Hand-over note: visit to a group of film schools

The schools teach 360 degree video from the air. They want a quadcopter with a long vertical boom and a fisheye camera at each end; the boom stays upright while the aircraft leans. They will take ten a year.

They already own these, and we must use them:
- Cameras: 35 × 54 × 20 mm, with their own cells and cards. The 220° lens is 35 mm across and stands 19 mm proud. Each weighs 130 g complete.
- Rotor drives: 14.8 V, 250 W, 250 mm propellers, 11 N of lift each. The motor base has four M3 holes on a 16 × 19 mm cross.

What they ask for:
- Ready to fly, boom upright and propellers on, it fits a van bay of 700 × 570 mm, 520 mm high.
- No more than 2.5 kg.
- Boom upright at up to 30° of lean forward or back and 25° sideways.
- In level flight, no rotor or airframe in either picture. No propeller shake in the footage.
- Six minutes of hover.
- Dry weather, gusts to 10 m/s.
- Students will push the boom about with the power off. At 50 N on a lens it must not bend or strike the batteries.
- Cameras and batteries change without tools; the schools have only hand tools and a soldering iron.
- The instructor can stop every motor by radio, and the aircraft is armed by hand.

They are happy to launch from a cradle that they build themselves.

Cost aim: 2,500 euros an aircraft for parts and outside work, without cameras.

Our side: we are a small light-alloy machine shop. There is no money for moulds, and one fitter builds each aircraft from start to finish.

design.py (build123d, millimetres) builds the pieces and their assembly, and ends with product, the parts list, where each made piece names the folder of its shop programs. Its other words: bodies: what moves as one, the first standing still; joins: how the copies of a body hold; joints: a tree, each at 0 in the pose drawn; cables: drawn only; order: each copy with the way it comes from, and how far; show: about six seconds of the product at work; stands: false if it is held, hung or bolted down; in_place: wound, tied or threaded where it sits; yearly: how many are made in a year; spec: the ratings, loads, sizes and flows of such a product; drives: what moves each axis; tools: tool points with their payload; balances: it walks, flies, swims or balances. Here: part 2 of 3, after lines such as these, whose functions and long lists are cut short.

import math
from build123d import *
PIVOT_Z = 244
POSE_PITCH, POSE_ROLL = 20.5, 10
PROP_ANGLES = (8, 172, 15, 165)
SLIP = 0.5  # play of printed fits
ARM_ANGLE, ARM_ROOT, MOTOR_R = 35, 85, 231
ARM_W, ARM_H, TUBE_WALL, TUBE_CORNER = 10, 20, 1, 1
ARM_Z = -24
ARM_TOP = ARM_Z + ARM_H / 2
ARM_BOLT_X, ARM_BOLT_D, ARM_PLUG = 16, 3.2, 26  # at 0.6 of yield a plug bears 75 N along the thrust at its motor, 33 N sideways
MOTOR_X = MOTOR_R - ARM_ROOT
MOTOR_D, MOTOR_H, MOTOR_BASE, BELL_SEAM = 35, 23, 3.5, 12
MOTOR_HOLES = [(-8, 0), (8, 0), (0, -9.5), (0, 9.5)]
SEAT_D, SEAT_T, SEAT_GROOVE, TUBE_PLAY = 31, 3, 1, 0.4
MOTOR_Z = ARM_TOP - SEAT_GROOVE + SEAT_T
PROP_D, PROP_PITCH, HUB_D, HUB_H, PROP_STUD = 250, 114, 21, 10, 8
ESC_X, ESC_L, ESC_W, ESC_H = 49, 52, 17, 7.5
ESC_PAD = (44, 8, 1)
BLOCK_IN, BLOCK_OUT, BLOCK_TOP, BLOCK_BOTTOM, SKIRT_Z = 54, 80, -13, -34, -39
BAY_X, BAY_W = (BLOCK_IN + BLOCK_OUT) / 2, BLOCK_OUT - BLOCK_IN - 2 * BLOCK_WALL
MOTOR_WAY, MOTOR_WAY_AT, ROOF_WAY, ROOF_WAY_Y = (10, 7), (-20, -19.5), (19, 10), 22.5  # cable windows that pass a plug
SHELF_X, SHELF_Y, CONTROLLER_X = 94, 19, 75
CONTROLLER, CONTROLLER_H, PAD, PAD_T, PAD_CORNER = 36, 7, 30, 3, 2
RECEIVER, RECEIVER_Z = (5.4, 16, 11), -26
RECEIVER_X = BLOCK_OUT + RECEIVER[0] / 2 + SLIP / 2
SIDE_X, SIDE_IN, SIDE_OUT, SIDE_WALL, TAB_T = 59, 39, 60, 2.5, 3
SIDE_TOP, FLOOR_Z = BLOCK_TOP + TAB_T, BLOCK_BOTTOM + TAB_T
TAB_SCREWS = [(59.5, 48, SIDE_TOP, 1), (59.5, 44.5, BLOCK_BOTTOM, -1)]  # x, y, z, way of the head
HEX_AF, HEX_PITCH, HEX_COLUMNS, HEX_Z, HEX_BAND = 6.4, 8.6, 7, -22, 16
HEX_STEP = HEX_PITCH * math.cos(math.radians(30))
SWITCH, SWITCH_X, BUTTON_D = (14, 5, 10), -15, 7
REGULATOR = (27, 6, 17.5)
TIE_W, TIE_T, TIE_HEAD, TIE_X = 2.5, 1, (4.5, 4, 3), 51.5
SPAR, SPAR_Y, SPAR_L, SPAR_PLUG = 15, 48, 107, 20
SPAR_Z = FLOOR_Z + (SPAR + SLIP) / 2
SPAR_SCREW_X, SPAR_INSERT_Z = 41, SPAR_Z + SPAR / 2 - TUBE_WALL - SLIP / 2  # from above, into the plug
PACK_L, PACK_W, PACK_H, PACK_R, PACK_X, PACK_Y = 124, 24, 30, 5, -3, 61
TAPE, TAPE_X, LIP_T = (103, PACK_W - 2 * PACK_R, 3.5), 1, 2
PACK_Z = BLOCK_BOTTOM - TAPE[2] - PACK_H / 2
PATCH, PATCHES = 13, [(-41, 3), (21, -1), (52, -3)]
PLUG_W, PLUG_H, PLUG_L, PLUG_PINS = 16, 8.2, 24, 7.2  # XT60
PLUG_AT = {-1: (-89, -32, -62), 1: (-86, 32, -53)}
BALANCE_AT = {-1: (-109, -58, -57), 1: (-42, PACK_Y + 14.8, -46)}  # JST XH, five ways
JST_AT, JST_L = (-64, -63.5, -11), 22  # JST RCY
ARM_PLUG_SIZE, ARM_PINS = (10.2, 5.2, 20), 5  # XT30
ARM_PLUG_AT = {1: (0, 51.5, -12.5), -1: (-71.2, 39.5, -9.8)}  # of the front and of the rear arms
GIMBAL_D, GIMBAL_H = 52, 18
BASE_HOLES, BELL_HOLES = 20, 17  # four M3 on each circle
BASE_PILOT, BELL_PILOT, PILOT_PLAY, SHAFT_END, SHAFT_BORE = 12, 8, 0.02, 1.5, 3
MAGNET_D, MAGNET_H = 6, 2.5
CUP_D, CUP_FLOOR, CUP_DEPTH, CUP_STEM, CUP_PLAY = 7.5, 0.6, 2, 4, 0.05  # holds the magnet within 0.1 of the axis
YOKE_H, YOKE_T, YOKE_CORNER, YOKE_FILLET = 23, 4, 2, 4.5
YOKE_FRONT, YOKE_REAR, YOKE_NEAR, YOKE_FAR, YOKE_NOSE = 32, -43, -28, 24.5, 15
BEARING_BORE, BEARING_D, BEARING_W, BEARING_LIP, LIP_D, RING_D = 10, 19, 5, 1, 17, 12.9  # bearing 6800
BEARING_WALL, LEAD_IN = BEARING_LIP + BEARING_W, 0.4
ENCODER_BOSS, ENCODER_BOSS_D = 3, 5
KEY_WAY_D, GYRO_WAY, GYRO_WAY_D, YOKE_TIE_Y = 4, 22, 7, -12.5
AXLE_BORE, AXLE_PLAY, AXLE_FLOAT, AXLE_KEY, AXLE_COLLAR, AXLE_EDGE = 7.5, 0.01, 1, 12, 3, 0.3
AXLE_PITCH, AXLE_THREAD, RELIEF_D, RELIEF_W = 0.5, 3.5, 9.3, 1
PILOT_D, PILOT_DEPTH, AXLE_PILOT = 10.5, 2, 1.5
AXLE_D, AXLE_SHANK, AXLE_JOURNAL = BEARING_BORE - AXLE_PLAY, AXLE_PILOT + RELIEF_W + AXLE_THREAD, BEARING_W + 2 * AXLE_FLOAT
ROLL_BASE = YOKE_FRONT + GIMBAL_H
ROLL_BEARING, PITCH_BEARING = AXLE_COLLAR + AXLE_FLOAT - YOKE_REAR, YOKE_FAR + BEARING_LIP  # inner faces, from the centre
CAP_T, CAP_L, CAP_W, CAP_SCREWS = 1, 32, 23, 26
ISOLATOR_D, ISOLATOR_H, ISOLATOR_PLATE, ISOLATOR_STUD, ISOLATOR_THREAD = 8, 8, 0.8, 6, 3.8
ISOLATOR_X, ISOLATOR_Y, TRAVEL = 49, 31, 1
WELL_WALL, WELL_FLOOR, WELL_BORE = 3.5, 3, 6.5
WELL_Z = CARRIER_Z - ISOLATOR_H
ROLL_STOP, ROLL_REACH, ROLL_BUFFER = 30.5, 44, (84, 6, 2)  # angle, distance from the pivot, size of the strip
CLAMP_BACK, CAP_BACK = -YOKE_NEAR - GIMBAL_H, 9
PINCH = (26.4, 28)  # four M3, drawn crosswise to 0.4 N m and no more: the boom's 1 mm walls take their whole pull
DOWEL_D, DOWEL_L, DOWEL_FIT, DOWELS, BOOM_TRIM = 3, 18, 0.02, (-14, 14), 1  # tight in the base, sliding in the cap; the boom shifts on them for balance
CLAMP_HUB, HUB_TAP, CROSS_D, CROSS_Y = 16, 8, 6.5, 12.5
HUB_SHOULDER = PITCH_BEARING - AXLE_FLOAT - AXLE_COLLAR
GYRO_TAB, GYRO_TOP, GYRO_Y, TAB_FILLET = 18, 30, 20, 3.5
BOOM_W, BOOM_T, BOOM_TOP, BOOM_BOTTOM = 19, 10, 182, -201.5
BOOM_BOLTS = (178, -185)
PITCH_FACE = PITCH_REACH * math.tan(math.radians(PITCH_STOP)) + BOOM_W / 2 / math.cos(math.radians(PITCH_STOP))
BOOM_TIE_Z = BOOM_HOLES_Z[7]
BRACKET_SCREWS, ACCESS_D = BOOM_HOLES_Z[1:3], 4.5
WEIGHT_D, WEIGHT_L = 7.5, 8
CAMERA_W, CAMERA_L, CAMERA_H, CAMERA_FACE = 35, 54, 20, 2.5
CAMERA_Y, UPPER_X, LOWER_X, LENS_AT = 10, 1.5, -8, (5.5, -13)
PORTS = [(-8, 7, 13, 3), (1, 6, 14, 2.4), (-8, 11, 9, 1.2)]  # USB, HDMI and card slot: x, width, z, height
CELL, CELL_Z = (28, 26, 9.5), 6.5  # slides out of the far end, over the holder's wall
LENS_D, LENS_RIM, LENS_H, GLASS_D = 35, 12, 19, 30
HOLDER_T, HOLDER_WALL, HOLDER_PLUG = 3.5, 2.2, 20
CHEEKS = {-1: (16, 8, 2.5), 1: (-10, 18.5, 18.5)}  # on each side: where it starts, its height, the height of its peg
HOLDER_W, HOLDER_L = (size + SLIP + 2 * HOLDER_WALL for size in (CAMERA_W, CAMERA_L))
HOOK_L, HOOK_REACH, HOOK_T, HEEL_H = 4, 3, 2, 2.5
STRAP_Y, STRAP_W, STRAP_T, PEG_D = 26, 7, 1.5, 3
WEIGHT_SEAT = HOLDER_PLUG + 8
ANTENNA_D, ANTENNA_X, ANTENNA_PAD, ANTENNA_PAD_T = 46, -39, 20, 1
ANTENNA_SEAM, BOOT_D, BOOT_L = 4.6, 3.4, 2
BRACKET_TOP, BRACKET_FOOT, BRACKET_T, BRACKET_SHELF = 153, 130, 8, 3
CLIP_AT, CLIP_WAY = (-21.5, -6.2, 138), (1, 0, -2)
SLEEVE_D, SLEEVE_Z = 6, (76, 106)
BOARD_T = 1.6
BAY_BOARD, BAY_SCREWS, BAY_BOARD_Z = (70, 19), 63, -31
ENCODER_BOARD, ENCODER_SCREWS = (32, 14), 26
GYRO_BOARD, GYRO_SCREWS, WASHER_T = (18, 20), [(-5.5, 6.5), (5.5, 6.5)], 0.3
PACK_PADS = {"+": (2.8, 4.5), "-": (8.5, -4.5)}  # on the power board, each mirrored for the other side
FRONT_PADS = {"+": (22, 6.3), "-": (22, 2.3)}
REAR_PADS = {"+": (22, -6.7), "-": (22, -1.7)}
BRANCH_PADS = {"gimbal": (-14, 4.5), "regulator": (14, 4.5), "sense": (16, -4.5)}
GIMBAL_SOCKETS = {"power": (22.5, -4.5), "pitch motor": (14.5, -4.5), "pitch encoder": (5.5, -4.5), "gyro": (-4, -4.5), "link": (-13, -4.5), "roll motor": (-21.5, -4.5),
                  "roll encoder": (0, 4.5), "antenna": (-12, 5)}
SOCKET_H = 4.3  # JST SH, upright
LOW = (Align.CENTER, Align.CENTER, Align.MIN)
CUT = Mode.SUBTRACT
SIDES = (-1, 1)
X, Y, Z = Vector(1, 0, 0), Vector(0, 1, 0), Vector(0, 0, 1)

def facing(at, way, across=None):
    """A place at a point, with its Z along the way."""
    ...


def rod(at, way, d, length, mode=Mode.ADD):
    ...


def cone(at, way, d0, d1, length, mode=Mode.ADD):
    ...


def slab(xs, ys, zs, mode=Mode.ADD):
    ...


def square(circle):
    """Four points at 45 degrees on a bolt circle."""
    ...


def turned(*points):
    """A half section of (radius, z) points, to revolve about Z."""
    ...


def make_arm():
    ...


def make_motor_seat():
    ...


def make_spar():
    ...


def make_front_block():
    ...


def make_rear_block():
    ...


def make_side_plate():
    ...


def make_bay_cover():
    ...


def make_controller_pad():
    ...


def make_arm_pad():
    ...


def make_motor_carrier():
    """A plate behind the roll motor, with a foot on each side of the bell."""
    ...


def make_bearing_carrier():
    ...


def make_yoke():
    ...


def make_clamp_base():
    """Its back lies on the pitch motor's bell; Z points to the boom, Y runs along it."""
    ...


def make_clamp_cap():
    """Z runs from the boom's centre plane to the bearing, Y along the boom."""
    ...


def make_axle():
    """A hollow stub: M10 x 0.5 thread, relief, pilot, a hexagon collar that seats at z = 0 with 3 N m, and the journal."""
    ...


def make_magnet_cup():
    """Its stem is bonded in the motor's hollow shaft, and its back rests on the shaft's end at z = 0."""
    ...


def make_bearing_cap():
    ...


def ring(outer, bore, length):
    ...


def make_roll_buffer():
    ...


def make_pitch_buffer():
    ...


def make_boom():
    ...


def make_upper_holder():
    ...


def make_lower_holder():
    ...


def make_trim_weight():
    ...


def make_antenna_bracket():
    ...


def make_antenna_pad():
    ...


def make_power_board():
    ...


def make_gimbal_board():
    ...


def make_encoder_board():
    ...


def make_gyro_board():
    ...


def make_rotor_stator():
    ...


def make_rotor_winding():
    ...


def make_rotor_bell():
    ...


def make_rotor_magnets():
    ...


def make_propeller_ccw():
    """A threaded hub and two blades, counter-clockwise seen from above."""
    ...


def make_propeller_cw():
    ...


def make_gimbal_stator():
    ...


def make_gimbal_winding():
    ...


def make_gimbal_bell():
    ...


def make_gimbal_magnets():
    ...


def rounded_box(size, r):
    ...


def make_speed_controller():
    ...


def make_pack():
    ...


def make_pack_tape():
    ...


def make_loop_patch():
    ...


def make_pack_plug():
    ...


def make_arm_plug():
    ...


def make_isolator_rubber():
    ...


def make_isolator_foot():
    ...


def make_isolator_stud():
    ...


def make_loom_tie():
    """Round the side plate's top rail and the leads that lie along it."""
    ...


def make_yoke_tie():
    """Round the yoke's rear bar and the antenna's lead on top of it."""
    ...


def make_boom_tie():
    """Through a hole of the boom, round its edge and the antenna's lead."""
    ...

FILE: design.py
def make_balance_plug():
    with BuildPart() as plug:
        Box(7.5, 4, 14.8)
        with Locations([(0, -2.3, s * 4.5) for s in SIDES]):
            Box(7.5, 0.8, 1)
        with Locations([(-3.75, 0, 2.5 * k) for k in range(-2, 3)]):
            Box(4, 1.2, 1.2, mode=CUT)
    return plug.part


def make_regulator_plug():
    with BuildPart() as plug:
        Box(JST_L, 4, 5.2)
        with Locations((-3, 0, 0)):
            Box(12, 4.8, 6.2)
    return plug.part


def make_regulator():
    return rounded_box(REGULATOR, 1)


def make_receiver():
    return rounded_box(RECEIVER, 0.6)


CONTROLLER_PORTS = (-14, -9, 4, 9, 14)  # along each side


def make_flight_controller():
    with BuildPart() as case:
        with BuildSketch():
            RectangleRounded(CONTROLLER, CONTROLLER, 2)
        extrude(amount=CONTROLLER_H)
        chamfer(case.faces().sort_by(Axis.Z)[-1].edges(), 0.8)
        with Locations([(x, s * CONTROLLER / 2, CONTROLLER_H / 2) for x in CONTROLLER_PORTS for s in SIDES]):
            Box(4, 3, 2.6)
    return case.part


def make_arming_switch():
    w, t, h = SWITCH
    with BuildPart() as switch:
        add(rounded_box(SWITCH, 1))
        rod((0, t / 2, h / 2), Y, BUTTON_D, 1.5)
    return switch.part


def make_camera():
    with BuildPart() as camera:
        with BuildSketch():
            RectangleRounded(CAMERA_W, CAMERA_L, 2)
        extrude(amount=CAMERA_H - CAMERA_FACE)
        chamfer(camera.faces().sort_by(Axis.Z)[0].edges(), 0.6)
        for x, w, z, h in PORTS:
            slab((x - w / 2, x + w / 2), (-CAMERA_L / 2, 2 - CAMERA_L / 2), (z - h / 2, z + h / 2), CUT)
        rod((-CAMERA_W / 2, -10, 10), -X, 8, 0.8)  # shutter button
        add(make_camera_cell(), mode=CUT)
        rod((*LENS_AT, CAMERA_H), -Z, 12, 8, CUT)
    return camera.part


def make_camera_cell():
    """In the camera's coordinates; a ramped barb on its lens side catches in the bay."""
    (w, l, h), end = CELL, CAMERA_L / 2
    with BuildPart() as cell:
        slab((-w / 2, w / 2), (end - l, end), (CELL_Z, CELL_Z + h))
        fillet(cell.edges().filter_by(Axis.Y), 1)
        with BuildSketch(Plane.YZ):
            Polygon((end - 5, CELL_Z + h), (end - 2, CELL_Z + h), (end - 2.4, CELL_Z + h + 0.4), align=None)
        extrude(amount=4, both=True)
    return cell.part


def make_camera_face():
    with BuildPart() as face:
        with BuildSketch():
            RectangleRounded(CAMERA_W, CAMERA_L, 2)
        extrude(amount=CAMERA_FACE)
        chamfer(face.faces().sort_by(Axis.Z)[-1].edges(), 0.6)
        rod((*LENS_AT, 0), Z, 12, CAMERA_FACE, CUT)
    return face.part


def make_lens():
    """Fisheye with an M12 x 0.5 thread."""
    r = LENS_D / 2
    with BuildPart() as lens:
        revolve(turned((0, -6), (6, -6), (6, 0), (11, 0), (12.5, 1.5), (12.5, 4), (r - 1.5, 5), (r, 8), (r, 10), (GLASS_D / 2 + 0.5, LENS_RIM), (0, LENS_RIM)))
    return lens.part


def make_lens_glass():
    r, rise = GLASS_D / 2, LENS_H - LENS_RIM
    with BuildPart() as glass:
        with BuildSketch(Plane.XZ):
            with BuildLine():
                Polyline((0, rise), (0, 0), (r, 0))
                TangentArc((0, rise), (r, 0), tangent=(1, 0))
            make_face()
        revolve()
    return glass.part


def make_camera_strap():
    """Stretched from the low peg over the camera to the high one."""
    w, edge, top, t = HOLDER_W / 2, CAMERA_W / 2, HOLDER_T + CAMERA_H - 0.2, STRAP_T
    knee, end = HOLDER_T + CHEEKS[-1][1] + 2, CHEEKS[1][2] - 4
    with BuildPart() as strap:
        with BuildSketch(Plane.XZ) as section:
            Polygon((-w, -2), (-w, knee), (-edge, top), (w, top), (w, end), (w + t, end), (w + t, top + t), (0.3 - edge - t, top + t), (-w - t, knee + 0.2), (-w - t, -2), align=None)
            fillet(section.vertices().group_by(Axis.Y)[-1], 2)
        extrude(amount=STRAP_W / 2, both=True)
        for s, (start, height, peg) in CHEEKS.items():
            rod((s * edge, 0, peg), s * X, PEG_D, w, CUT)
    return strap.part


def make_port_cover():
    """A flap whose two bungs sit in the camera's sockets, in the camera's coordinates."""
    end = -CAMERA_L / 2
    with BuildPart() as cover:
        with BuildSketch(Plane.XZ.offset(-end)):
            with Locations((0, 12)):
                RectangleRounded(CAMERA_W - 6, 9.4, 1)
        extrude(amount=0.5)
        for x, w, z, h in PORTS[:2]:
            slab((x - w / 2, x + w / 2), (end, end + 1.8), (z - h / 2 - 0.03, z + h / 2 + 0.03))
    return cover.part


def make_antenna():
    r = ANTENNA_D / 2
    with BuildPart() as puck:
        with BuildSketch(Plane.XZ):
            with BuildLine():
                Polyline((0, 11), (0, 0), (r - 7, 0))
                ThreePointArc((r - 7, 0), (r - 2.5, 1.3), (r, 4.2))
                Line((r, 4.2), (r, 5))
                Spline((r, 5), (r - 4, 8.4), (r - 12, 10.4), (0, 11), tangents=((0, 1), (-1, 0)))
            make_face()
            with Locations((r, ANTENNA_SEAM)):  # between its two shells
                Rectangle(0.8, 0.5, mode=CUT)
        revolve()
        cone((2 - r, 0, ANTENNA_SEAM), -X, BOOT_D + 1, BOOT_D - 1, BOOT_L + 2)
    return puck.part


def make_antenna_plug():
    with BuildPart() as sleeve:
        r, length = SLEEVE_D / 2, SLEEVE_Z[1] - SLEEVE_Z[0]
        revolve(turned((0, 0), (1.5, 0), (r, 3), (r, length - 3), (1.5, length), (0, length)))
        slab((r - 0.5, r), (-r, r), (0, length), CUT)
    return sleeve.part


# ---------------------------------------------------------------- standard parts

def screw(kind, d, length):
    r, tip = d / 2, 0.12 * d
    head, key, depth = {
        ("cap", 2): ([(1.9, 0), (1.9, 1.8), (1.75, 2)], 1.5, 1.1),
        ("cap", 3): ([(2.75, 0), (2.75, 2.7), (2.5, 3)], 2.5, 1.65),
        ("button", 2.5): ([(2.35, 0), (2.35, 0.2), (2.1, 0.6), (1.6, 1.1), (0.95, 1.4)], 1.5, 0.85),
        ("button", 3): ([(2.85, 0), (2.85, 0.25), (2.6, 0.66), (2, 1.25), (1.25, 1.65)], 2, 1),
        ("sunk", 3): ([(3.36, 0)], 2, 1.3),
    }[kind, d]
    top = head[-1][1]
    with BuildPart() as part:
        revolve(turned((0, -length), (r - tip, -length), (r, tip - length), (r, -1.86 if kind == "sunk" else 0), *head, (0, top)))
        with BuildSketch(Plane.XY.offset(top)):
            RegularPolygon(key / 2, 6, major_radius=False)
        extrude(amount=-depth, mode=CUT)
    return part.part


def nut(d, flats, height, collar=0):
    with BuildPart() as part:
        with BuildSketch():
            RegularPolygon(flats / 2, 6, major_radius=False)
        extrude(amount=height)
        if collar:
            cone((0, 0, height), Z, flats - 0.3, flats - 1.1, collar)
        rod((0, 0, 0), Z, d, height + collar, CUT)
    return part.part


def insert(d, length):
    with BuildPart() as part:
        revolve(turned((d / 2, -length), (d / 2 + 0.5, -length), (d / 2 + 0.5, 0), (d / 2, 0)))
    return part.part


def make_clamp_dowel():
    with BuildPart() as dowel:
        Cylinder(DOWEL_D / 2, DOWEL_L, align=LOW)
        chamfer(dowel.edges().filter_by(GeomType.CIRCLE), 0.3)
    return dowel.part


def make_encoder_magnet():
    with BuildPart() as magnet:
        Cylinder(MAGNET_D / 2, MAGNET_H, align=LOW)
        chamfer(magnet.edges().filter_by(GeomType.CIRCLE), 0.15)
    return magnet.part


# ---------------------------------------------------------------- places

FLIP = Rot(180, 0, 0)
BOOM = Pos(0, 0, PIVOT_Z)
YOKE = BOOM * Rot(0, -POSE_PITCH, 0)
FRAME = YOKE * Rot(-POSE_ROLL, 0, 0)
REAR = FRAME * Rot(0, 0, 180)
ENDS = (FRAME, REAR)

CORNERS = [(1, -1), (1, 1), (-1, 1), (-1, -1)]  # front near, front far, rear far, rear near
ARM_SPOTS = [Rot(0, 0, (0 if end > 0 else 180) + end * side * ARM_ANGLE) * Pos(ARM_ROOT, 0, ARM_Z) for end, side in CORNERS]
ARMS = [FRAME * spot for spot in ARM_SPOTS]
MOTORS = [arm * Pos(MOTOR_X, 0, MOTOR_Z - ARM_Z) for arm in ARMS]
PROPS = [motor * Pos(0, 0, MOTOR_H) * Rot(0, 0, angle - end * side * ARM_ANGLE) for motor, angle, (end, side) in zip(MOTORS, PROP_ANGLES, CORNERS)]

# Roll first, then pitch: each motor's base, bearing's inner face and encoder
GIMBALS = [FRAME * facing((ROLL_BASE, 0, 0), -X, Y), YOKE * facing((0, YOKE_NEAR, 0), Y, X)]
BELLS = [YOKE * facing((ROLL_BASE, 0, 0), -X, Y), BOOM * facing((0, YOKE_NEAR, 0), Y, X)]
BEARINGS = [FRAME * facing((-ROLL_BEARING, 0, 0), -X, Y), YOKE * facing((0, PITCH_BEARING, 0), Y, X)]
ENCODERS = [base * Pos(0, 0, -YOKE_T - ENCODER_BOSS - BOARD_T) for base in GIMBALS]
CLAMP_BASE = BOOM * facing((0, -CLAMP_BACK, 0), Y, -X)
CLAMP_CAP = BOOM * facing((0, 0, 0), Y, -X)
GYRO = CLAMP_CAP * Pos(0, GYRO_Y, CAP_BACK + WASHER_T) * Rot(0, 0, 90)
CUPS = [bell * Pos(0, 0, -SHAFT_END) * FLIP for bell in BELLS]
ISOLATORS = [end * Pos(ISOLATOR_X, s * ISOLATOR_Y, WELL_Z) for end in ENDS for s in SIDES]
ARM_PLUG_SPOTS = [Pos(x, s * y, z) * Rot(0, 0, 45 + 45 * end) for end, s in CORNERS for x, y, z in [ARM_PLUG_AT[end]]]
ROLL_BUFFERS = [end * Rot(ROLL_STOP, 0, 0) * facing((0, BOOM_T / 2, -ROLL_REACH), Y, X) for end in ENDS]
PITCH_BUFFERS = [end * facing((PITCH_FACE, 0, 0), X, -Z) for end in ENDS]
BAYS = [end * Pos(BAY_X, 0, 0) * Rot(0, 0, 90) for end in ENDS]

HOLDERS = [BOOM * Pos(0, 0, BOOM_TOP), BOOM * Pos(0, 0, BOOM_BOTTOM) * Rot(0, 180, 0)]
CAMERAS = [place * Pos(x, CAMERA_Y, HOLDER_T) for place, x in zip(HOLDERS, (UPPER_X, LOWER_X))]
LENSES = [camera * Pos(*LENS_AT, CAMERA_H) for camera in CAMERAS]
WEIGHT = HOLDERS[1] * facing((0, 0, -WEIGHT_SEAT), -Z)

if __name__ == "__main__":
    arm, seat, side_plate, esc, arm_pad = make_arm(), make_motor_seat(), make_side_plate(), make_speed_controller(), make_arm_pad()
    stator, winding, bell, magnets = make_rotor_stator(), make_rotor_winding(), make_rotor_bell(), make_rotor_magnets()
    ccw, cw, rotor_bearing, motor_bearing = make_propeller_ccw(), make_propeller_cw(), ring(9, 4, 4), ring(11, 5, 4)
    gimbal_stator, gimbal_winding, gimbal_bell, gimbal_magnets = make_gimbal_stator(), make_gimbal_winding(), make_gimbal_bell(), make_gimbal_magnets()
    axle, bearing_cap, encoder, magnet = make_axle(), make_bearing_cap(), make_encoder_board(), make_encoder_magnet()
    roll_buffer, pitch_buffer, cover = make_roll_buffer(), make_pitch_buffer(), make_bay_cover()
    inner_ring, outer_ring = ring(RING_D, BEARING_BORE, BEARING_W), ring(BEARING_D, RING_D + 0.4, BEARING_W)
    spar, cup, dowel, arm_plug, loom_tie = make_spar(), make_magnet_cup(), make_clamp_dowel(), make_arm_plug(), make_loom_tie()
    rubber, foot, stud, button6, button8 = make_isolator_rubber(), make_isolator_foot(), make_isolator_stud(), screw("button", 3, 6), screw("button", 3, 8)
    camera, cell, camera_face, lens, glass, strap = make_camera(), make_camera_cell(), make_camera_face(), make_lens(), make_lens_glass(), make_camera_strap()
    pack, tape, patch, pack_plug, balance_plug = make_pack(), make_pack_tape(), make_loop_patch(), make_pack_plug(), make_balance_plug()
    m2x5, m3x6, m3x16, m3x12 = screw("cap", 2, 5), screw("cap", 3, 6), screw("cap", 3, 16), screw("cap", 3, 12)
    sunk8, sunk14, arm_bolt, boom_bolt = screw("sunk", 3, 8), screw("sunk", 3, 14), screw("button", 3, 25), screw("button", 2.5, 14)
    insert2, insert3, lock_nut, boom_nut, washer = insert(2, 3), insert(3, 4), nut(3, 5.5, 2.4, 1.6), nut(2.5, 5, 2, 0.75), ring(5, 2.2, WASHER_T)
    tab_screws = [end * facing((x, s * y, z), way * Z) for end in ENDS for s in SIDES for x, y, z, way in TAB_SCREWS]
    spar_screws = [end * Pos(SPAR_SCREW_X, s * SPAR_Y, SPAR_INSERT_Z) for end in ENDS for s in SIDES]
    bay_screws = [bay * Pos(s * BAY_SCREWS / 2, 0, 0) for bay in BAYS for s in SIDES]
    encoder_screws = [board * Pos(s * ENCODER_SCREWS / 2, 0, 0) * FLIP for board in ENCODERS for s in SIDES]
    cap_screws = [bearing * Pos(s * CAP_SCREWS / 2, 0, BEARING_W) for bearing in BEARINGS for s in SIDES]
    bracket_screws = [BOOM * facing((-BOOM_W / 2, 0, z), X) for z in BRACKET_SCREWS]

    assembly = Compound(children=[
        FRAME * make_front_block(),  # Front block-1
        REAR * make_rear_block(),  # Rear block-1
        *[end * Pos(0, SPAR_Y, SPAR_Z) * spar for end in ENDS],  # Spar
        *[place * insert3 for place in spar_screws],  # Spar insert
        *[place * Pos(0, 0, TUBE_WALL + SLIP / 2) * button6 for place in spar_screws],  # Spar screw
        *[end * side_plate for end in ENDS],  # Side plate
        *[end * Pos(s * TIE_X, 0, 0) * loom_tie for end, s in zip(ENDS, (1, -1))],  # Front tie
        *[end * Pos(s * TIE_X, 0, 0) * loom_tie for end, s in zip(ENDS, (-1, 1))],  # Rear tie
        *[place * Pos(0, 0, -TAB_T) * insert3 for place in tab_screws],  # Corner insert
        *[place * sunk8 for place in tab_screws],  # Corner screw
        *[place * Pos(0, 0, BAY_BOARD_Z + BOARD_T) * FLIP * insert3 for place in bay_screws],  # Bay insert
        BAYS[0] * Pos(0, 0, BAY_BOARD_Z) * make_gimbal_board(),  # Gimbal board-1
        BAYS[1] * Pos(0, 0, BAY_BOARD_Z) * make_power_board(),  # Power board-1
        *[bay * Pos(0, 0, SKIRT_Z) * cover for bay in BAYS],  # Bay cover
        *[place * Pos(0, 0, SKIRT_Z) * FLIP * sunk14 for place in bay_screws],  # Cover screw
        FRAME * Pos(-CONTROLLER_X, 0, BLOCK_TOP) * make_controller_pad(),  # Controller pad-1
        FRAME * Pos(-CONTROLLER_X, 0, BLOCK_TOP + PAD_T) * make_flight_controller(),  # Flight controller-1
        FRAME * Pos(RECEIVER_X, 0, RECEIVER_Z) * make_receiver(),  # Receiver-1
        FRAME * Pos(SWITCH_X, SIDE_OUT + SWITCH[1] / 2, HEX_Z - SWITCH[2] / 2) * make_arming_switch(),  # Arming switch-1
        FRAME * Pos(0, -SIDE_OUT - REGULATOR[1] / 2, HEX_Z - REGULATOR[2] / 2) * make_regulator(),  # Regulator-1
        FRAME * Pos(JST_AT) * make_regulator_plug(),  # Regulator plug-1
        *[FRAME * Pos(TAPE_X, s * PACK_Y, BLOCK_BOTTOM - TAPE[2]) * tape for s in SIDES],  # Pack tape
        *[FRAME * Pos(PACK_X, s * PACK_Y, PACK_Z) * pack for s in SIDES],  # Pack
        *[FRAME * facing((PACK_X + x, s * (PACK_Y - PACK_W / 2), PACK_Z + z), -s * Y, X) * patch for s in SIDES for x, z in PATCHES],  # Loop patch
        FRAME * Pos(PLUG_AT[-1]) * pack_plug,  # Near pack plug-1
        FRAME * Pos(PLUG_AT[1]) * FLIP * pack_plug,  # Far pack plug-1
        *[FRAME * Pos(BALANCE_AT[s]) * Rot(0, 0, 90 + 90 * s) * balance_plug for s in SIDES],  # Balance plug

        *[place * arm for place in ARMS],  # Arm
        *[place * Pos(ARM_BOLT_X, 0, ARM_H / 2) * arm_bolt for place in ARMS],  # Arm bolt
        *[place * Pos(ARM_BOLT_X, 0, -ARM_H / 2) * FLIP * lock_nut for place in ARMS],  # Arm nut
        *[place * Pos(ESC_X, 0, ARM_H / 2 + ESC_PAD[2]) * esc for place in ARMS],  # Speed controller
        *[FRAME * spot * arm_plug for spot in ARM_PLUG_SPOTS],  # Arm plug
        *[place * Pos(ESC_X, 0, ARM_H / 2) * arm_pad for place in ARMS],  # Arm pad
        *[place * Pos(0, 0, -SEAT_T) * seat for place in MOTORS],  # Motor seat
        *[place * Pos(x, y, -SEAT_T) * FLIP * m3x6 for place in MOTORS for x, y in MOTOR_HOLES],  # Motor screw
        *[place * stator for place in MOTORS],  # Rotor stator
        *[place * winding for place in MOTORS],  # Rotor winding
        *[place * Pos(0, 0, z) * rotor_bearing for place in MOTORS for z in (1.2, 11)],  # Rotor race
        *[place * bell for place in MOTORS],  # Rotor bell
        *[place * magnets for place in MOTORS],  # Rotor magnets
        *[place * ccw for place in PROPS[0::2]],  # Propeller CCW
        *[place * cw for place in PROPS[1::2]],  # Propeller CW

        *[place * rubber for place in ISOLATORS],  # Isolator rubber
        *[place * foot for place in ISOLATORS],  # Isolator foot
        *[place * stud for place in ISOLATORS],  # Isolator stud
        *[place * Pos(0, 0, -WELL_FLOOR) * FLIP * button6 for place in ISOLATORS],  # Isolator screw
        FRAME * make_motor_carrier(),  # Motor carrier-1
        REAR * make_bearing_carrier(),  # Bearing carrier-1
        YOKE * make_yoke(),  # Yoke-1
        YOKE * Pos(0, YOKE_TIE_Y, 0) * make_yoke_tie(),  # Yoke tie-1
        *[place * gimbal_stator for place in GIMBALS],  # Gimbal stator
        *[place * gimbal_winding for place in GIMBALS],  # Gimbal winding
        *[place * Pos(0, 0, z) * motor_bearing for place in GIMBALS for z in (0, 8)],  # Gimbal race
        *[place * gimbal_bell for place in BELLS],  # Gimbal bell
        *[place * gimbal_magnets for place in BELLS],  # Gimbal magnets
        *[place * Pos(x, y, -YOKE_T) * FLIP * sunk8 for place in GIMBALS for x, y in square(BASE_HOLES)],  # Base screw
        *[BELLS[0] * Pos(x, y, GIMBAL_H + YOKE_T) * button8 for x, y in square(BELL_HOLES)],  # Yoke screw
        *[BELLS[1] * Pos(x, y, GIMBAL_H + CLAMP_BACK - BOOM_T / 2) * sunk8 for x, y in square(BELL_HOLES)],  # Bell screw
        *[place * cup for place in CUPS],  # Magnet cup
        *[place * Pos(0, 0, CUP_FLOOR) * magnet for place in CUPS],  # Encoder magnet
        *[place * encoder for place in ENCODERS],  # Encoder board
        *[place * m2x5 for place in encoder_screws],  # Encoder screw
        *[place * outer_ring for place in BEARINGS],  # Bearing outer ring
        *[place * inner_ring for place in BEARINGS],  # Bearing inner ring
        *[place * Pos(0, 0, BEARING_W) * bearing_cap for place in BEARINGS],  # Bearing cap
        *[place * Pos(0, 0, CAP_T) * m2x5 for place in cap_screws],  # Cap screw
        *[place * Pos(0, 0, -AXLE_FLOAT - AXLE_COLLAR) * axle for place in BEARINGS],  # Axle
        *[place * roll_buffer for place in ROLL_BUFFERS],  # Roll buffer
        *[place * pitch_buffer for place in PITCH_BUFFERS],  # Pitch buffer
        CLAMP_BASE * make_clamp_base(),  # Clamp base-1
        *[CLAMP_BASE * Pos(0, y, 0) * dowel for y in DOWELS],  # Clamp dowel
        CLAMP_CAP * make_clamp_cap(),  # Clamp cap-1
        *[CLAMP_CAP * Pos(i * PINCH[0] / 2, j * PINCH[1] / 2, CAP_BACK) * m3x16 for i, j in CORNERS],  # Pinch screw
        GYRO * make_gyro_board(),  # Gyro board-1
        *[GYRO * Pos(x, y, -WASHER_T) * washer for x, y in GYRO_SCREWS],  # Gyro washer
        *[GYRO * Pos(x, y, BOARD_T) * m2x5 for x, y in GYRO_SCREWS],  # Gyro screw

        BOOM * make_boom(),  # Boom-1
        HOLDERS[0] * make_upper_holder(),  # Upper holder-1
        HOLDERS[1] * make_lower_holder(),  # Lower holder-1
        *[BOOM * facing((0, -BOOM_T / 2, z), -Y) * boom_bolt for z in BOOM_BOLTS],  # Holder bolt
        *[BOOM * facing((0, BOOM_T / 2, z), Y, X) * boom_nut for z in BOOM_BOLTS],  # Holder nut
        WEIGHT * insert3,  # Weight insert-1
        WEIGHT * make_trim_weight(),  # Trim weight-1
        WEIGHT * Pos(0, 0, WEIGHT_L) * m3x12,  # Weight screw-1
        *[place * camera for place in CAMERAS],  # Camera
        *[place * Pos(0, 0, CAMERA_H - CAMERA_FACE) * camera_face for place in CAMERAS],  # Camera face
        *[place * cell for place in CAMERAS],  # Camera cell
        CAMERAS[0] * make_port_cover(),  # Port cover-1
        *[place * lens for place in LENSES],  # Lens
        *[place * Pos(0, 0, LENS_RIM) * glass for place in LENSES],  # Lens glass
        *[place * Pos(0, STRAP_Y - CAMERA_Y, -HOLDER_T) * strap for place in CAMERAS],  # Camera strap
        BOOM * make_antenna_bracket(),  # Antenna bracket-1
        *[place * insert2 for place in bracket_screws],  # Bracket insert
        *[place * Pos(0, 0, TUBE_WALL) * m2x5 for place in bracket_screws],  # Bracket screw
        BOOM * Pos(ANTENNA_X, 0, BRACKET_TOP) * make_antenna_pad(),  # Antenna pad-1
        BOOM * Pos(ANTENNA_X, 0, BRACKET_TOP + ANTENNA_PAD_T) * make_antenna(),  # Antenna-1
        BOOM * Pos(0.5 - (BOOM_W + SLEEVE_D) / 2, 0, SLEEVE_Z[0]) * make_antenna_plug(),  # Antenna plug-1
        BOOM * Pos(0, 0, BOOM_TIE_Z) * make_boom_tie(),  # Boom tie-1
    ])


# ---------------------------------------------------------------- cables

PLACES = {"frame": FRAME, "yoke": YOKE, "boom": BOOM}
RED, BLACK, GREY, WHITE = "#d8202c rubber", "black rubber", "#50565e rubber", "white plastic"


def point(place, at=(0, 0, 0)):
    return [round(v, 3) for v in (place * Pos(Vector(at))).position]


def way(place, along):
    return [round(v, 5) for v in (place * Pos(Vector(along))).position - place.position]


def lead(d, finish, *runs, bend=3.6):
    """A cable along runs of (body, corner, corner, ...); each corner is rounded to so many diameters."""
    through = []
    for body, *corners in runs:
        p = [Vector(c) for c in corners]
        marks = [(p[0], (p[1] - p[0]).normalized())]
        for a, b, c in zip(p, p[1:], p[2:]):
            u, v = (b - a).normalized(), (c - b).normalized()
            turn = math.radians(u.get_angle(v))
            cut = max(bend * d * math.tan(turn / 2), 0.3 * min((b - a).length, (c - b).length))
            marks.append((b - u * cut, u))
            if turn > 0.8:
                marks.append((b + (v - u).normalized() * cut * math.tan(turn / 4), (u + v).normalized()))
            marks.append((b + v * cut, v))
        marks.append((p[-1], (p[-1] - p[-2]).normalized()))
        marks = [m for m, before in zip(marks, [None, *marks]) if not before or (m[0] - before[0]).length > 0.4]
        through += [[body, point(PLACES[body], at), way(PLACES[body], along)] for at, along in marks]
    return {"d": d, "finish": finish, "through": through}


def arm_point(k, x, y, z):
    return (ARM_SPOTS[k] * Pos(x, y, z - ARM_Z)).position


def power_pad(at, side=-1, z=BAY_BOARD_Z + BOARD_T):
    return Vector(at[1] - BAY_X, side * at[0], z)


def socket(name, z=BAY_BOARD_Z + BOARD_T + SOCKET_H):
    return Vector(BAY_X - GIMBAL_SOCKETS[name][1], GIMBAL_SOCKETS[name][0], z)


def port(k, side, out=0):
    return Vector(CONTROLLER_PORTS[k] - CONTROLLER_X, side * (CONTROLLER / 2 + 1.5 + out), BLOCK_TOP + PAD_T + CONTROLLER_H / 2)


def pack_leads(s):
    (x, y, z), tail, out = PLUG_AT[s], PACK_X - PACK_L / 2, []
    for pole, finish, pin, start in (("+", RED, PLUG_PINS / 2, PACK_Z - 5 + 3 * s), ("-", BLACK, -PLUG_PINS / 2, PACK_Z - 5 - 3 * s)):
        pad, rise = power_pad(PACK_PADS[pole], s), PLUG_AT[-1][0] + pin - 0.5
        out.append(lead(3, finish, ("frame", (tail, s * PACK_Y, start), (x + pin, s * PACK_Y, z), (x + pin, y + s * PLUG_L / 2, z)), bend=3.4))
        out.append(lead(3, finish, ("frame", (x + pin, y - s * (PLUG_L / 2), z), (x + pin, pad.Y, z), (rise, pad.Y, -18.8), (pad.X, pad.Y, -18.8), pad), bend=3.3))
    x, y, z = BALANCE_AT[s]
    for k in range(-2, 3):
        start = Vector(tail, s * (PACK_Y + 4), PACK_Z + 6 + 1.3 * k)
        middle = [start - X * 10, (x + 13, y - 5, z + 1.5 + 1.6 * k)] if s < 0 else [start - X * 7, (tail - 7, y, z + 1.6 * k)]
        out.append(lead(1.2, RED if k > -2 else BLACK, ("frame", start, *middle, (x - s * 3.75, y, z + 2.5 * k))))
    return out


def loom(side, lane):
    """Along a side plate from the rear tie to the front one, sagging onto the arm's plug."""
    y, z = LANES[lane]
    half = [(6 - TIE_X, side * y, z), (-22, side * (y - 1.5), z - 2)]
    return half + [(-x, y, z) for x, y, z in half[::-1]]


def bend_in(x, side, lane):
    """Where a lead turns into, or out of, its lane."""
    y, z = LANES[lane]
    return x, side * y, z


def arm_leads(k):
    (end, s), tail, head, z = CORNERS[k], ESC_X - ESC_L / 2, ESC_X + ESC_L / 2, ARM_TOP + 4
    (px, py, pz), half, out = ARM_PLUG_AT[end], ARM_PLUG_SIZE[2] / 2, []
    for pole, finish, across in (("+", RED, -1), ("-", BLACK, 1)):
        entry = arm_point(k, tail, 3 * across * s * end, z)
        if end > 0:
            pad, y, lane, pin = power_pad(FRONT_PADS[pole], s), s * (55 + 1.1 * across), SIDE_TOP + 1.1, s * (py + across * ARM_PINS / 2)
            feed = [pad, (pad.X, pad.Y, lane), (pad.X, y, lane), (8 - TIE_X, y, lane), (px - half - 12, pin, pz), (px - half, pin, pz)]
            tail_run = [(px + half, pin, pz), (px + half + 12, pin, pz), (TIE_X - 8, y, lane), (75 - 3 * across, y, lane), entry]
        else:
            pad = power_pad(REAR_PADS[pole], s)
            feed = [pad, (pad.X, pad.Y, pz), (pad.X, s * (py - half), pz)]
            tail_run = [(pad.X, s * (py + half), pz), (pad.X, s * (55.2 + 0.7 * across), pz), entry]
        out += [lead(2, finish, ("frame", *feed)), lead(2, finish, ("frame", *tail_run))]
    if end > 0:
        run = [port(3, s), Vector(bend_in(port(3, s).X, s, 0)) + Z * 0.6, *loom(s, 0), bend_in(68, s, 0), arm_point(k, 14, 0, z + 3)]
    else:
        run = [port(1, s), port(1, s, 26), arm_point(k, 14, 0, z + 3.5)]
    out.append(lead(1.2, WHITE if end > 0 else BLACK, ("frame", *run, arm_point(k, tail, 0, z + 1.5))))
    for n in (-1, 0, 1):
        run = [(head, 4 * n, z - 0.5), (head + 14, 3.5 * n, z - 2), (head + 36, 3 * n, z - 1 - n * s * 1.4), (MOTOR_X - 27, 2.1 * n, MOTOR_Z + 1.9), (MOTOR_X - MOTOR_D / 2 - 2, 2.1 * n, MOTOR_Z + 1.9)]
        out.append(lead(2, BLACK, ("frame", *[arm_point(k, *p) for p in run])))
    return out


def from_socket(name, side, lane, top, turn):
    """From a socket of the gimbal board up to top, out to a side plate, and back through both ties."""
    return [socket(name), socket(name, top), bend_in(turn, side, lane), *loom(side, lane)[::-1]]

def roll_axle_lead(d, finish, start, side, lane, back, y, z, *runs):
    """On from the rear tie, in a free bow over the flight controller, and through the roll axle, at y and z in its bore."""
    mouth = YOKE_REAR - AXLE_COLLAR - AXLE_JOURNAL
    frame = ["frame", *start, bend_in(mouth - back, side, lane), (mouth - back, side * 26, z), (mouth - back, y, z), (mouth, y, z)]
    bore = (Rot(-POSE_ROLL, 0, 0) * Pos(0, y, z)).position
    body, *corners = runs[0]
    return lead(d, finish, frame, (body, (YOKE_REAR + AXLE_SHANK, bore.Y, bore.Z), (corners[0][0], bore.Y, bore.Z), *corners), *runs[1:])


LANES = [(57.2, -7), (55.5, -7), (53.7, -7), (56.4, -5.4), (54.7, -5.4)]  # of the thin leads along a side plate, over the arm's pair
ENCODER_PLUG = YOKE_T + ENCODER_BOSS + BOARD_T + 1.5  # behind the motor's base
ENCODER_BOW = 66  # the roll encoder's lead bows out to here, as slack for the isolators' travel
HOLE_X, HOLE_Z = 6 * HEX_STEP, HEX_Z - HEX_PITCH / 2
REGULATOR_Y = -SIDE_OUT - REGULATOR[1] / 2
SLEEVE_X = 0.5 - (BOOM_W + SLEEVE_D) / 2
BOOM_EDGE, YOKE_BAR, YOKE_TOP = -BOOM_W / 2 - 0.9, YOKE_REAR + BEARING_WALL / 2, YOKE_H / 2 + 0.9  # where the antenna's lead is tied

# Supply rails
#   Pack rail: two 4S packs in parallel, 14.8 V, 70 A at full thrust, through XT60 plugs and 14 AWG leads to the power board.
#   Its leads, the arms' 18 AWG pairs among them, wear braided sleeves, 0.3 thick, wherever they cross an edge; these are not drawn.
#   As on any multirotor, the packs have no protection of their own and this rail no fuse: the flight controller lands at 14 V,
#   and the speed controllers cut off at 12 V.
#   Gimbal rail: 14.8 V, 2 A, from the power board's fuse and filter.
#   5 V, 3 A: from the regulator, behind a 2 A fuse on the power board, by way of the receiver, to the flight controller and the antenna.
#   3.8 V: each camera runs on its own cell, through contacts in its bay; no lead goes to a camera.
#   3.3 V, 0.1 A: from the gimbal board's step-down converter, for its controller, the encoders and the gyro.
# Drivers and inputs
#   Each rotor motor (17 A at most): three phase wires from its 30 A speed controller, which has an 18 AWG pair from the power board,
#   through an XT30 plug, and a signal lead from the flight controller.
#   Roll and pitch motor (1 A at most): a three-core lead each from the gimbal board's two drivers. A shunt under each driver measures
#   its current: after 3 s over the rated 0.6 A, as when the boom is held, the board cuts back to 0.3 A, and a driver's fault stops it.
#   Roll encoder, pitch encoder, gyro: each has an I2C bus of its own on the gimbal board, and a screened lead of two pairs, clock with
#   supply and data with ground. The last two run along the near side, the pitch motor's lead along the far side.
#   Antenna: a serial lead to the gimbal board, which turns the compass's reading from the boom's axes into the frame's by the two
#   encoders' angles, and passes it on with the fix through the link.
#   Link, receiver, pack voltage and arming switch: a lead each to the flight controller.
#   At the gimbal board, link and antenna (5 V) have five-way plugs, encoders and gyro (3.3 V) four-way and the motors three-way ones.
#   The arming switch and the radio's motor cut stop all six drives; the packs' plugs are the hard disconnect.
CABLES = [
    *[cable for s in SIDES for cable in pack_leads(s)],
    *[cable for k in range(4) for cable in arm_leads(k)],
    # Power board, red plug, regulator, receiver, flight controller
    lead(1.5, RED, ("frame", power_pad(BRANCH_PADS["regulator"]), power_pad(BRANCH_PADS["regulator"], z=-24), (-62.7, -22, -19), (-63, -24, -2), (-82, -46, -3),
                    (-84, -66, -5.5), (JST_AT[0] - JST_L / 2, JST_AT[1] - 0.5, -10.5))),
    lead(1.5, RED, ("frame", (JST_AT[0] + JST_L / 2, JST_AT[1], -10), (-38, -63.5, -9.5), (-24, -63.5, -20), (-REGULATOR[0] / 2, REGULATOR_Y - 0.5, -22))),
    lead(1.5, BLACK, ("frame", (JST_AT[0] + JST_L / 2, JST_AT[1], -12), (-39, -61.5, -11.5), (-25, -61.5, -22), (-REGULATOR[0] / 2, REGULATOR_Y + 1, -24))),
    lead(1.5, RED, ("frame", (REGULATOR[0] / 2, REGULATOR_Y, -20), (27, -64, -25.5), (HOLE_X - 1, -67, HOLE_Z - 1), (HOLE_X, -56.5, HOLE_Z - 1), (HOLE_X, -56.5, -12.4), (HOLE_X + 2, -45, -12.4),
                    (52, -42, -7.8), (60, -35, -11), (77, -31, -11), (RECEIVER_X, -4, -7), (RECEIVER_X, -4, RECEIVER_Z + RECEIVER[2])), bend=3.4),
    lead(1.4, BLACK, ("frame", port(4, 1), bend_in(port(4, 1).X, 1, 2), *loom(1, 2), bend_in(59, 1, 2), (70, 40, -9), (80, 28, -9), (RECEIVER_X, 3, -8), (RECEIVER_X, 3, RECEIVER_Z + RECEIVER[2]))),
    lead(1.6, WHITE, ("frame", (RECEIVER_X + RECEIVER[0] / 2, 5, -23), (94, 5, -24), (106, 22, -29))),
    lead(1.2, BLACK, ("frame", power_pad(BRANCH_PADS["sense"]), power_pad(BRANCH_PADS["sense"], z=-24), (-71.2, -25.5, -19), (-71.2, -25.5, -6.5), port(2, -1)), bend=3.3),
    lead(1.2, BLACK, ("frame", (SWITCH_X - SWITCH[0] / 2, SIDE_OUT + 2, HEX_Z), (-30, SIDE_OUT + 2, HEX_Z), (-38, SIDE_OUT + 1.5, -9), (-46, 58.8, -8.5), (-58, 58.8, -8.5), (port(2, 1).X, 59, -6.5), port(2, 1))),
    # Gimbal board: supply, link to the flight controller, roll motor and roll encoder
    lead(1.6, RED, ("frame", power_pad(BRANCH_PADS["gimbal"]), power_pad(BRANCH_PADS["gimbal"], z=-24), (-62.7, 22, -19), (-62.9, 24, -6.8), bend_in(-62.9, 1, 1), *loom(1, 1),
                    bend_in(63, 1, 1), (70, 40, -6), socket("power", -7), socket("power", BAY_BOARD_Z + BOARD_T + 6)), bend=3.3),
    lead(1.2, BLACK, ("frame", *from_socket("link", -1, 1, -6.5, 66), bend_in(port(4, -1).X, -1, 1), port(4, -1))),
    lead(1.2, BLACK, ("frame", socket("roll motor"), socket("roll motor", -18.5), (ROLL_BASE - 0.7, MOTOR_WAY_AT[0], -18.5), (ROLL_BASE - 0.7, -9.5, -9.6))),
    lead(1.6, GREY, ("frame", socket("roll encoder"), socket("roll encoder", -22.3), (ENCODER_BOW, 0, -18.5), (ENCODER_BOW, 0, -12.3),
                     (ROLL_BASE + ENCODER_PLUG, 0, -8.7), (ROLL_BASE + ENCODER_PLUG, 0, -5))),
    # Through the hollow axles: pitch motor, pitch encoder, gyro
    roll_axle_lead(1.2, BLACK, from_socket("pitch motor", 1, 4, -3, 62), 1, 4, 6, 1.9, -0.2,
                   ("yoke", (-32.5, -18, -1), (-28, YOKE_NEAR + 0.7, 0), (-13.5, YOKE_NEAR + 0.7, 0))),
    roll_axle_lead(1.6, GREY, from_socket("pitch encoder", -1, 3, -1, 66), -1, 3, 8.5, -0.7, -1.6,
                   ("yoke", (-30, -12, -5), (-30, -23, -13.2), (-27, -37, -13), (-12, YOKE_NEAR - ENCODER_PLUG, -10.5), (0, YOKE_NEAR - ENCODER_PLUG, -10.8), (0, YOKE_NEAR - ENCODER_PLUG, -5))),
    roll_axle_lead(1.6, GREY, from_socket("gyro", -1, 2, -7.5, 60), -1, 2, 6, -1, 1.6,
                   ("yoke", (-31, 14, 1), (-GYRO_WAY, 21, 0), (-GYRO_WAY, 38, 0), (0, 38, 0), (0, 31.5, 0)),
                   ("boom", (0, 22, 0), (0, CROSS_Y - 0.5, 0), (-19, CROSS_Y, 0), (-19, CROSS_Y, GYRO_Y), (-GYRO_BOARD[1] / 2, CROSS_Y, GYRO_Y))),
    # Antenna: under the puck and through the clip to its plug. Ties on boom, yoke and side plate part its slack into two short bows,
    # one for pitch and one for roll, and neither can come within 10 of a propeller
    lead(1.6, BLACK, ("boom", (ANTENNA_X - ANTENNA_D / 2 - BOOT_L, 0, BRACKET_TOP + ANTENNA_PAD_T + ANTENNA_SEAM), (-70.5, -1, 158.6), (-68, -9, 147.5), Vector(CLIP_AT) - Vector(CLIP_WAY) * 3.7,
                      Vector(CLIP_AT) + Vector(CLIP_WAY) * 5, (SLEEVE_X, 0, 113), (SLEEVE_X, 0, SLEEVE_Z[1])), bend=3.2),
    lead(1.6, BLACK, ("boom", (SLEEVE_X, 0, SLEEVE_Z[0]), (BOOM_EDGE, 0, BOOM_TIE_Z + 2.5), (BOOM_EDGE, 0, BOOM_TIE_Z - 6), (-14, 0, BOOM_TIE_Z - 13)),
         ("yoke", (YOKE_BAR + 1.5, 5, YOKE_TOP + 9), (YOKE_BAR, 1, YOKE_TOP), (YOKE_BAR, YOKE_TIE_Y - 4, YOKE_TOP), (YOKE_BAR - 3, YOKE_TIE_Y - 8, YOKE_TOP + 2.5)),
         ("frame", (-61, -36, 9), (-68, -46, 3), bend_in(-61, -1, 4), *from_socket("antenna", -1, 4, -3.5, 58.5)[::-1])),
]


# ---------------------------------------------------------------- product

def copies(name, *numbers):
    return [f"{name}-{n}" for n in numbers]


def made(folder, material, finish, **more):
    return {"folder": folder, "material": material, "finish": finish, **more}


def bought(name, finish, material, grams, **more):
    return {"bought": name, "finish": finish, "material": material, "grams": grams, **more}


def thread(male, d, pitch, start, end):
    return {"male": male, "d": d, "pitch": pitch, "from": list(start), "to": list(end)}


def put(names, place, along, travel, **more):
    return {"put": [names] if isinstance(names, str) else names, "from": way(place, along), "travel": travel, **more}


def steer(names, place, *moves):
    return {"put": [names] if isinstance(names, str) else names, "path": [way(place, move) for move in moves]}


def gimbal_motor(n):
    return [f"Gimbal {part}-{n}" for part in ("stator", "winding", "bell", "magnets")] + copies("Gimbal race", 2 * n - 1, 2 * n)


def arm_steps(k):
    n, place = k + 1, ARMS[k]
    motor = [f"Rotor {part}-{n}" for part in ("stator", "winding", "bell", "magnets")] + copies("Rotor race", 2 * n - 1, 2 * n)
    return [{"group": f"arm {n}", "steps": [
        {"put": [f"Arm-{n}"]},
        put(f"Motor seat-{n}", place, Z, 10),
        put(motor, place, Z, 20),
        put(copies("Motor screw", *range(4 * k + 1, 4 * k + 5)), place, -Z, 35),
        put(f"Arm pad-{n}", place, Z, 15),
        put(f"Speed controller-{n}", place, Z, 15)]}]


def bearing_steps(n):
    place = BEARINGS[n - 1]
    return [put([f"Bearing outer ring-{n}", f"Bearing inner ring-{n}"], place, Z, 60),
            put(f"Bearing cap-{n}", place, Z, 60),
            put(copies("Cap screw", 2 * n - 1, 2 * n), place, Z, 60)]


def encoder_steps(n):
    place = GIMBALS[n - 1]
    return [put(copies("Base screw", *range(4 * n - 3, 4 * n + 1)), place, -Z, 50),
            put(f"Magnet cup-{n}", place, -Z, 50),
            put(f"Encoder magnet-{n}", place, -Z, 50),
            put(f"Encoder board-{n}", place, -Z, 50),
            put(copies("Encoder screw", 2 * n - 1, 2 * n), place, -Z, 50)]


def isolator_steps(*numbers):
    return [put([f"Isolator {part}-{n}" for part in ("rubber", "foot", "stud")], FRAME, -Z, 15) for n in numbers]


def camera_steps(n):
    place = CAMERAS[n - 1]
    unit = [f"Camera-{n}", f"Camera face-{n}"] + (["Port cover-1"] if n == 1 else [])
    toe_in = {"turn": {"at": point(place, (0, -CAMERA_L / 2, HOLDER_T)), "axis": way(place, X), "angle": 3.2}}
    return [steer(unit, place, Y * (HOOK_L + 1.5), Z * 30) | toe_in, put(f"Camera cell-{n}", place, Y, 35), put([f"Lens-{n}", f"Lens glass-{n}"], place, Z, 15), {"put": [f"Camera strap-{n}"], "in_place": "tied"}]


BLUE = "#1c9be6 plastic"
DARK, BLUE_METAL = "#17191e anodised aluminium", "#1c9be6 anodised aluminium"
ISOLATOR = "rubber-metal isolator 8 x 8, M3 stud and M3 thread, 40 Shore A, 20 N/mm along, 4 N/mm across"
BEARING = "ball bearing 6800-2RS, 10 x 19 x 5, greased, with low-friction seals"
TIE = "cable tie 2.5 x 100"
ROTOR_MOTOR = "brushless outrunner motor 2808, 800 rpm/V, 14.8 V 250 W, 12 slots, 14 poles, sold in pairs with right-hand and left-hand M6 studs"
GIMBAL_MOTOR = "brushless gimbal motor 52 x 18, 14.8 V 15 W, 12 slots, 14 poles, hollow shaft"
CAMERA = "4K action camera, 3.8 V, with memory card"
FISHEYE = "fisheye lens, 220 degrees, M12 x 0.5"
ROTORS = ["front near", "front far", "rear far", "rear near"]
PROPELLERS = ["Propeller CCW-1", "Propeller CW-1", "Propeller CCW-2", "Propeller CW-2"]
INSERTS = [
    ("Front block-1", copies("Corner insert", 1, 2, 3, 4) + copies("Bay insert", 1, 2) + copies("Spar insert", 1, 2)),
    ("Rear block-1", copies("Corner insert", 5, 6, 7, 8) + copies("Bay insert", 3, 4) + copies("Spar insert", 3, 4)),
    ("Antenna bracket-1", copies("Bracket insert", 1, 2)),
    ("Lower holder-1", ["Weight insert-1"]),
]

product = {
    "name": "Quadcopter with a gimballed 360 degree camera boom",
    "yearly": 10,
    "pieces": {
        "Front block": made("front_block", "PA12", BLUE),
        "Rear block": made("rear_block", "PA12", BLUE),
        "Side plate": made("side_plate", "PA12", BLUE),
        "Bay cover": made("bay_cover", "PA12", "black plastic"),
        "Upper holder": made("upper_holder", "PA12", BLUE),
        "Lower holder": made("lower_holder", "PA12", BLUE),
        "Antenna bracket": made("antenna_bracket", "PA12", BLUE),
        "Arm": made("arm", "aluminium 6063-T6", DARK),
        "Boom": made("boom", "aluminium 6063-T6", DARK),
        "Spar": made("spar", "aluminium 6063-T6", DARK),
        "Yoke": made("yoke", "aluminium 6061-T6", BLUE_METAL, threads=[thread(False, BEARING_BORE, AXLE_PITCH, (YOKE_REAR + PILOT_DEPTH, 0, 0), (YOKE_REAR + BEARING_WALL, 0, 0))]),
        "Motor carrier": made("motor_carrier", "aluminium 6061-T6", BLUE_METAL),
        "Bearing carrier": made("bearing_carrier", "aluminium 6061-T6", BLUE_METAL),
        "Magnet cup": made("magnet_cup", "aluminium 6061-T6", "aluminium"),
        "Motor seat": made("motor_seat", "aluminium 6061-T6", DARK),
        "Clamp base": made("clamp_base", "aluminium 6061-T6", DARK),
        "Clamp cap": made("clamp_cap", "aluminium 6061-T6", DARK, threads=[thread(False, BEARING_BORE, AXLE_PITCH, (0, 0, HUB_SHOULDER - PILOT_DEPTH), (0, 0, HUB_SHOULDER - HUB_TAP))]),
        "Axle": made("axle", "stainless steel 303", "stainless steel", threads=[thread(True, BEARING_BORE, AXLE_PITCH, (0, 0, AXLE_THREAD - AXLE_SHANK), (0, 0, -AXLE_SHANK))]),
        "Bearing cap": made("bearing_cap", "aluminium 5052-H32", "aluminium"),
        "Trim weight": made("trim_weight", "brass C360", "brass"),
        "Roll buffer": made("roll_buffer", "rubber EPDM", "black rubber"),
        "Pitch buffer": made("pitch_buffer", "rubber EPDM", "black rubber"),
        "Controller pad": made("controller_pad", "foam", "dark grey foam"),
        "Arm pad": made("arm_pad", "foam", "dark grey foam"),
        "Antenna pad": made("antenna_pad", "foam", "dark grey foam"),
        "Power board": made("power_board", "FR4", "#15181c plastic"),
        "Gimbal board": made("gimbal_board", "FR4", "#17603a plastic"),
        "Encoder board": made("encoder_board", "FR4", "#15181c plastic"),
        "Gyro board": made("gyro_board", "FR4", "#17603a plastic"),

        "Rotor stator": bought(ROTOR_MOTOR, DARK, "steel", 27, threads=[thread(False, 3, 0.5, (x, y, 0), (x, y, MOTOR_BASE)) for x, y in MOTOR_HOLES]),
        "Rotor winding": bought(ROTOR_MOTOR, "copper", "copper", 13),
        "Rotor race": bought(ROTOR_MOTOR, "steel", "steel", 1),
        "Rotor bell": bought(ROTOR_MOTOR, DARK, "steel", 23, threads=[thread(True, 6, 1, (0, 0, MOTOR_H), (0, 0, MOTOR_H + PROP_STUD))]),
        "Rotor magnets": bought(ROTOR_MOTOR, "nickel", "steel", 10),
        "Propeller CCW": bought("propeller 250 x 114, counter-clockwise, self-tightening, right-hand M6 metal hub", "#1b2430 plastic", "PA6-GF30", 14, threads=[thread(False, 6, 1, (0, 0, 0), (0, 0, PROP_STUD + 0.8))]),
        "Propeller CW": bought("propeller 250 x 114, clockwise, self-tightening, left-hand M6 metal hub", "#1b2430 plastic", "PA6-GF30", 14, threads=[thread(False, 6, 1, (0, 0, 0), (0, 0, PROP_STUD + 0.8))]),
        "Speed controller": bought("brushless speed controller 30 A 14.8 V, sleeved", "#14202a plastic", "PVC", 22),
        "Gimbal stator": bought(GIMBAL_MOTOR, "aluminium", "steel", 40, threads=[thread(False, 3, 0.5, (x, y, 0), (x, y, 5)) for x, y in square(BASE_HOLES)]),
        "Gimbal winding": bought(GIMBAL_MOTOR, "copper", "copper", 16),
        "Gimbal race": bought(GIMBAL_MOTOR, "steel", "steel", 1.5),
        "Gimbal bell": bought(GIMBAL_MOTOR, "chrome", "steel", 38, threads=[thread(False, 3, 0.5, (x, y, GIMBAL_H), (x, y, 13.2)) for x, y in square(BELL_HOLES)]),
        "Gimbal magnets": bought(GIMBAL_MOTOR, "nickel", "steel", 12),
        "Encoder magnet": bought("encoder magnet 6 x 2.5, NdFeB, magnetised across its diameter", "nickel", "steel", 0.5),
        "Bearing outer ring": bought(BEARING, "steel", "steel", 3.6),
        "Bearing inner ring": bought(BEARING, "steel", "steel", 2),
        "Isolator rubber": bought(ISOLATOR, "black rubber", "rubber NR", 0.3),
        "Isolator foot": bought(ISOLATOR, "zinc steel", "steel", 0.5, threads=[thread(False, 3, 0.5, (0, 0, 0), (0, 0, ISOLATOR_THREAD))]),
        "Isolator stud": bought(ISOLATOR, "zinc steel", "steel", 0.6, threads=[thread(True, 3, 0.5, (0, 0, ISOLATOR_H), (0, 0, ISOLATOR_H + ISOLATOR_STUD))]),
        "Pack": bought("lithium-polymer battery pack 4S 14.8 V 1800 mAh 45C", "#121c24 plastic", "PVC", 195),
        "Pack tape": bought("hook-and-loop tape, heavy duty, self-adhesive pair 103 x 14", "#b8a02a plastic", "PA6", 2),
        "Loop patch": bought("self-adhesive loop tape 13 x 13", "#3a4450 felt", "felt", 0.1),
        "Near pack plug": bought("XT60 plug and socket, red, 60 A", "#d8202c plastic", "PA6", 7),
        "Far pack plug": bought("XT60 plug and socket, yellow, 60 A", "#d8b020 plastic", "PA6", 7),
        "Arm plug": bought("XT30 plug and socket, 30 A", "#d8b020 plastic", "PA6", 2),
        "Balance plug": bought("JST XH balance plug, five ways", "white plastic", "PA6", 0.6),
        "Regulator plug": bought("JST RCY plug and socket, 3 A", "#e01c2c plastic", "PA6", 1),
        "Regulator": bought("step-down regulator module 14.8 V to 5 V 3 A", "#9c9cb4 plastic", "PVC", 7),
        "Receiver": bought("radio receiver 2.4 GHz 5 V", "#1c7fc8 plastic", "PVC", 2),
        "Flight controller": bought("flight controller 36 x 36, 5 V, with gyro, accelerometer and barometer", "dark grey plastic", "ABS", 16),
        "Arming switch": bought("push button switch 7 mm in a flat case, 5 V", "black plastic", "PA6", 1.5),
        "Camera": bought(CAMERA, "#3a4650 plastic", "ABS", 58, threads=[thread(False, 12, 0.5, (*LENS_AT, CAMERA_H - CAMERA_FACE), (*LENS_AT, CAMERA_H - 8))]),
        "Camera cell": bought("lithium-ion camera battery 3.8 V 1000 mAh, protected", "black plastic", "ABS", 20),
        "Camera face": bought(CAMERA, "aluminium", "aluminium", 11),
        "Port cover": bought(CAMERA, "#3a4650 plastic", "TPE", 0.2),
        "Lens": bought(FISHEYE, "#6a6a78 anodised aluminium", "aluminium", 30, threads=[thread(True, 12, 0.5, (0, 0, 0), (0, 0, -6))]),
        "Lens glass": bought(FISHEYE, "#101820 plastic", "glass", 10),
        "Camera strap": bought("rubber tie-down strap 7 x 1.5, eyes 44 apart", "black rubber", "rubber EPDM", 1),
        "Antenna": bought("satellite navigation and compass puck 46 mm, 5 V", "white plastic", "ABS", 24),
        "Antenna plug": bought("in-line plug and socket, four ways, sleeved", "black plastic", "PVC", 2),
        "Front tie": bought(TIE, "white plastic", "PA6", 0.2),
        **{name: bought(TIE, "black plastic", "PA6", 0.2) for name in ("Rear tie", "Yoke tie", "Boom tie")},

        # Bolts have lock nuts; every other screw, the axles and the isolators' studs take medium threadlocker
        "Corner insert": {"bought": "INSERT M3x4"},
        "Spar insert": {"bought": "INSERT M3x4"},
        "Bay insert": {"bought": "INSERT M3x4"},
        "Weight insert": {"bought": "INSERT M3x4"},
        "Bracket insert": {"bought": "INSERT M2x3"},
        "Corner screw": {"bought": "ISO10642 M3x8"},
        "Base screw": {"bought": "ISO10642 M3x8"},
        "Bell screw": {"bought": "ISO10642 M3x8"},
        "Yoke screw": {"bought": "ISO7380 M3x8"},
        "Isolator screw": {"bought": "ISO7380 M3x6"},
        "Spar screw": {"bought": "ISO7380 M3x6"},
        "Cover screw": {"bought": "ISO10642 M3x14", "finish": "blackened steel"},
        "Motor screw": {"bought": "ISO4762 M3x6", "finish": "blackened steel"},
        "Pinch screw": {"bought": "ISO4762 M3x16"},
        "Weight screw": {"bought": "ISO4762 M3x12"},
        "Encoder screw": {"bought": "ISO4762 M2x5"},
        "Cap screw": {"bought": "ISO4762 M2x5"},
        "Gyro screw": {"bought": "ISO4762 M2x5"},
        "Bracket screw": {"bought": "ISO4762 M2x5"},
        "Gyro washer": {"bought": "NYLON M2"},
        "Arm bolt": {"bought": "ISO7380 M3x25", "finish": "blackened steel"},
        "Arm nut": {"bought": "ISO10511 M3", "finish": "blackened steel"},
        "Holder bolt": {"bought": "ISO7380 M2.5x14", "finish": "stainless steel"},
        "Holder nut": {"bought": "ISO10511 M2.5"},
        "Clamp dowel": {"bought": "ISO2338 3x18"},
    },
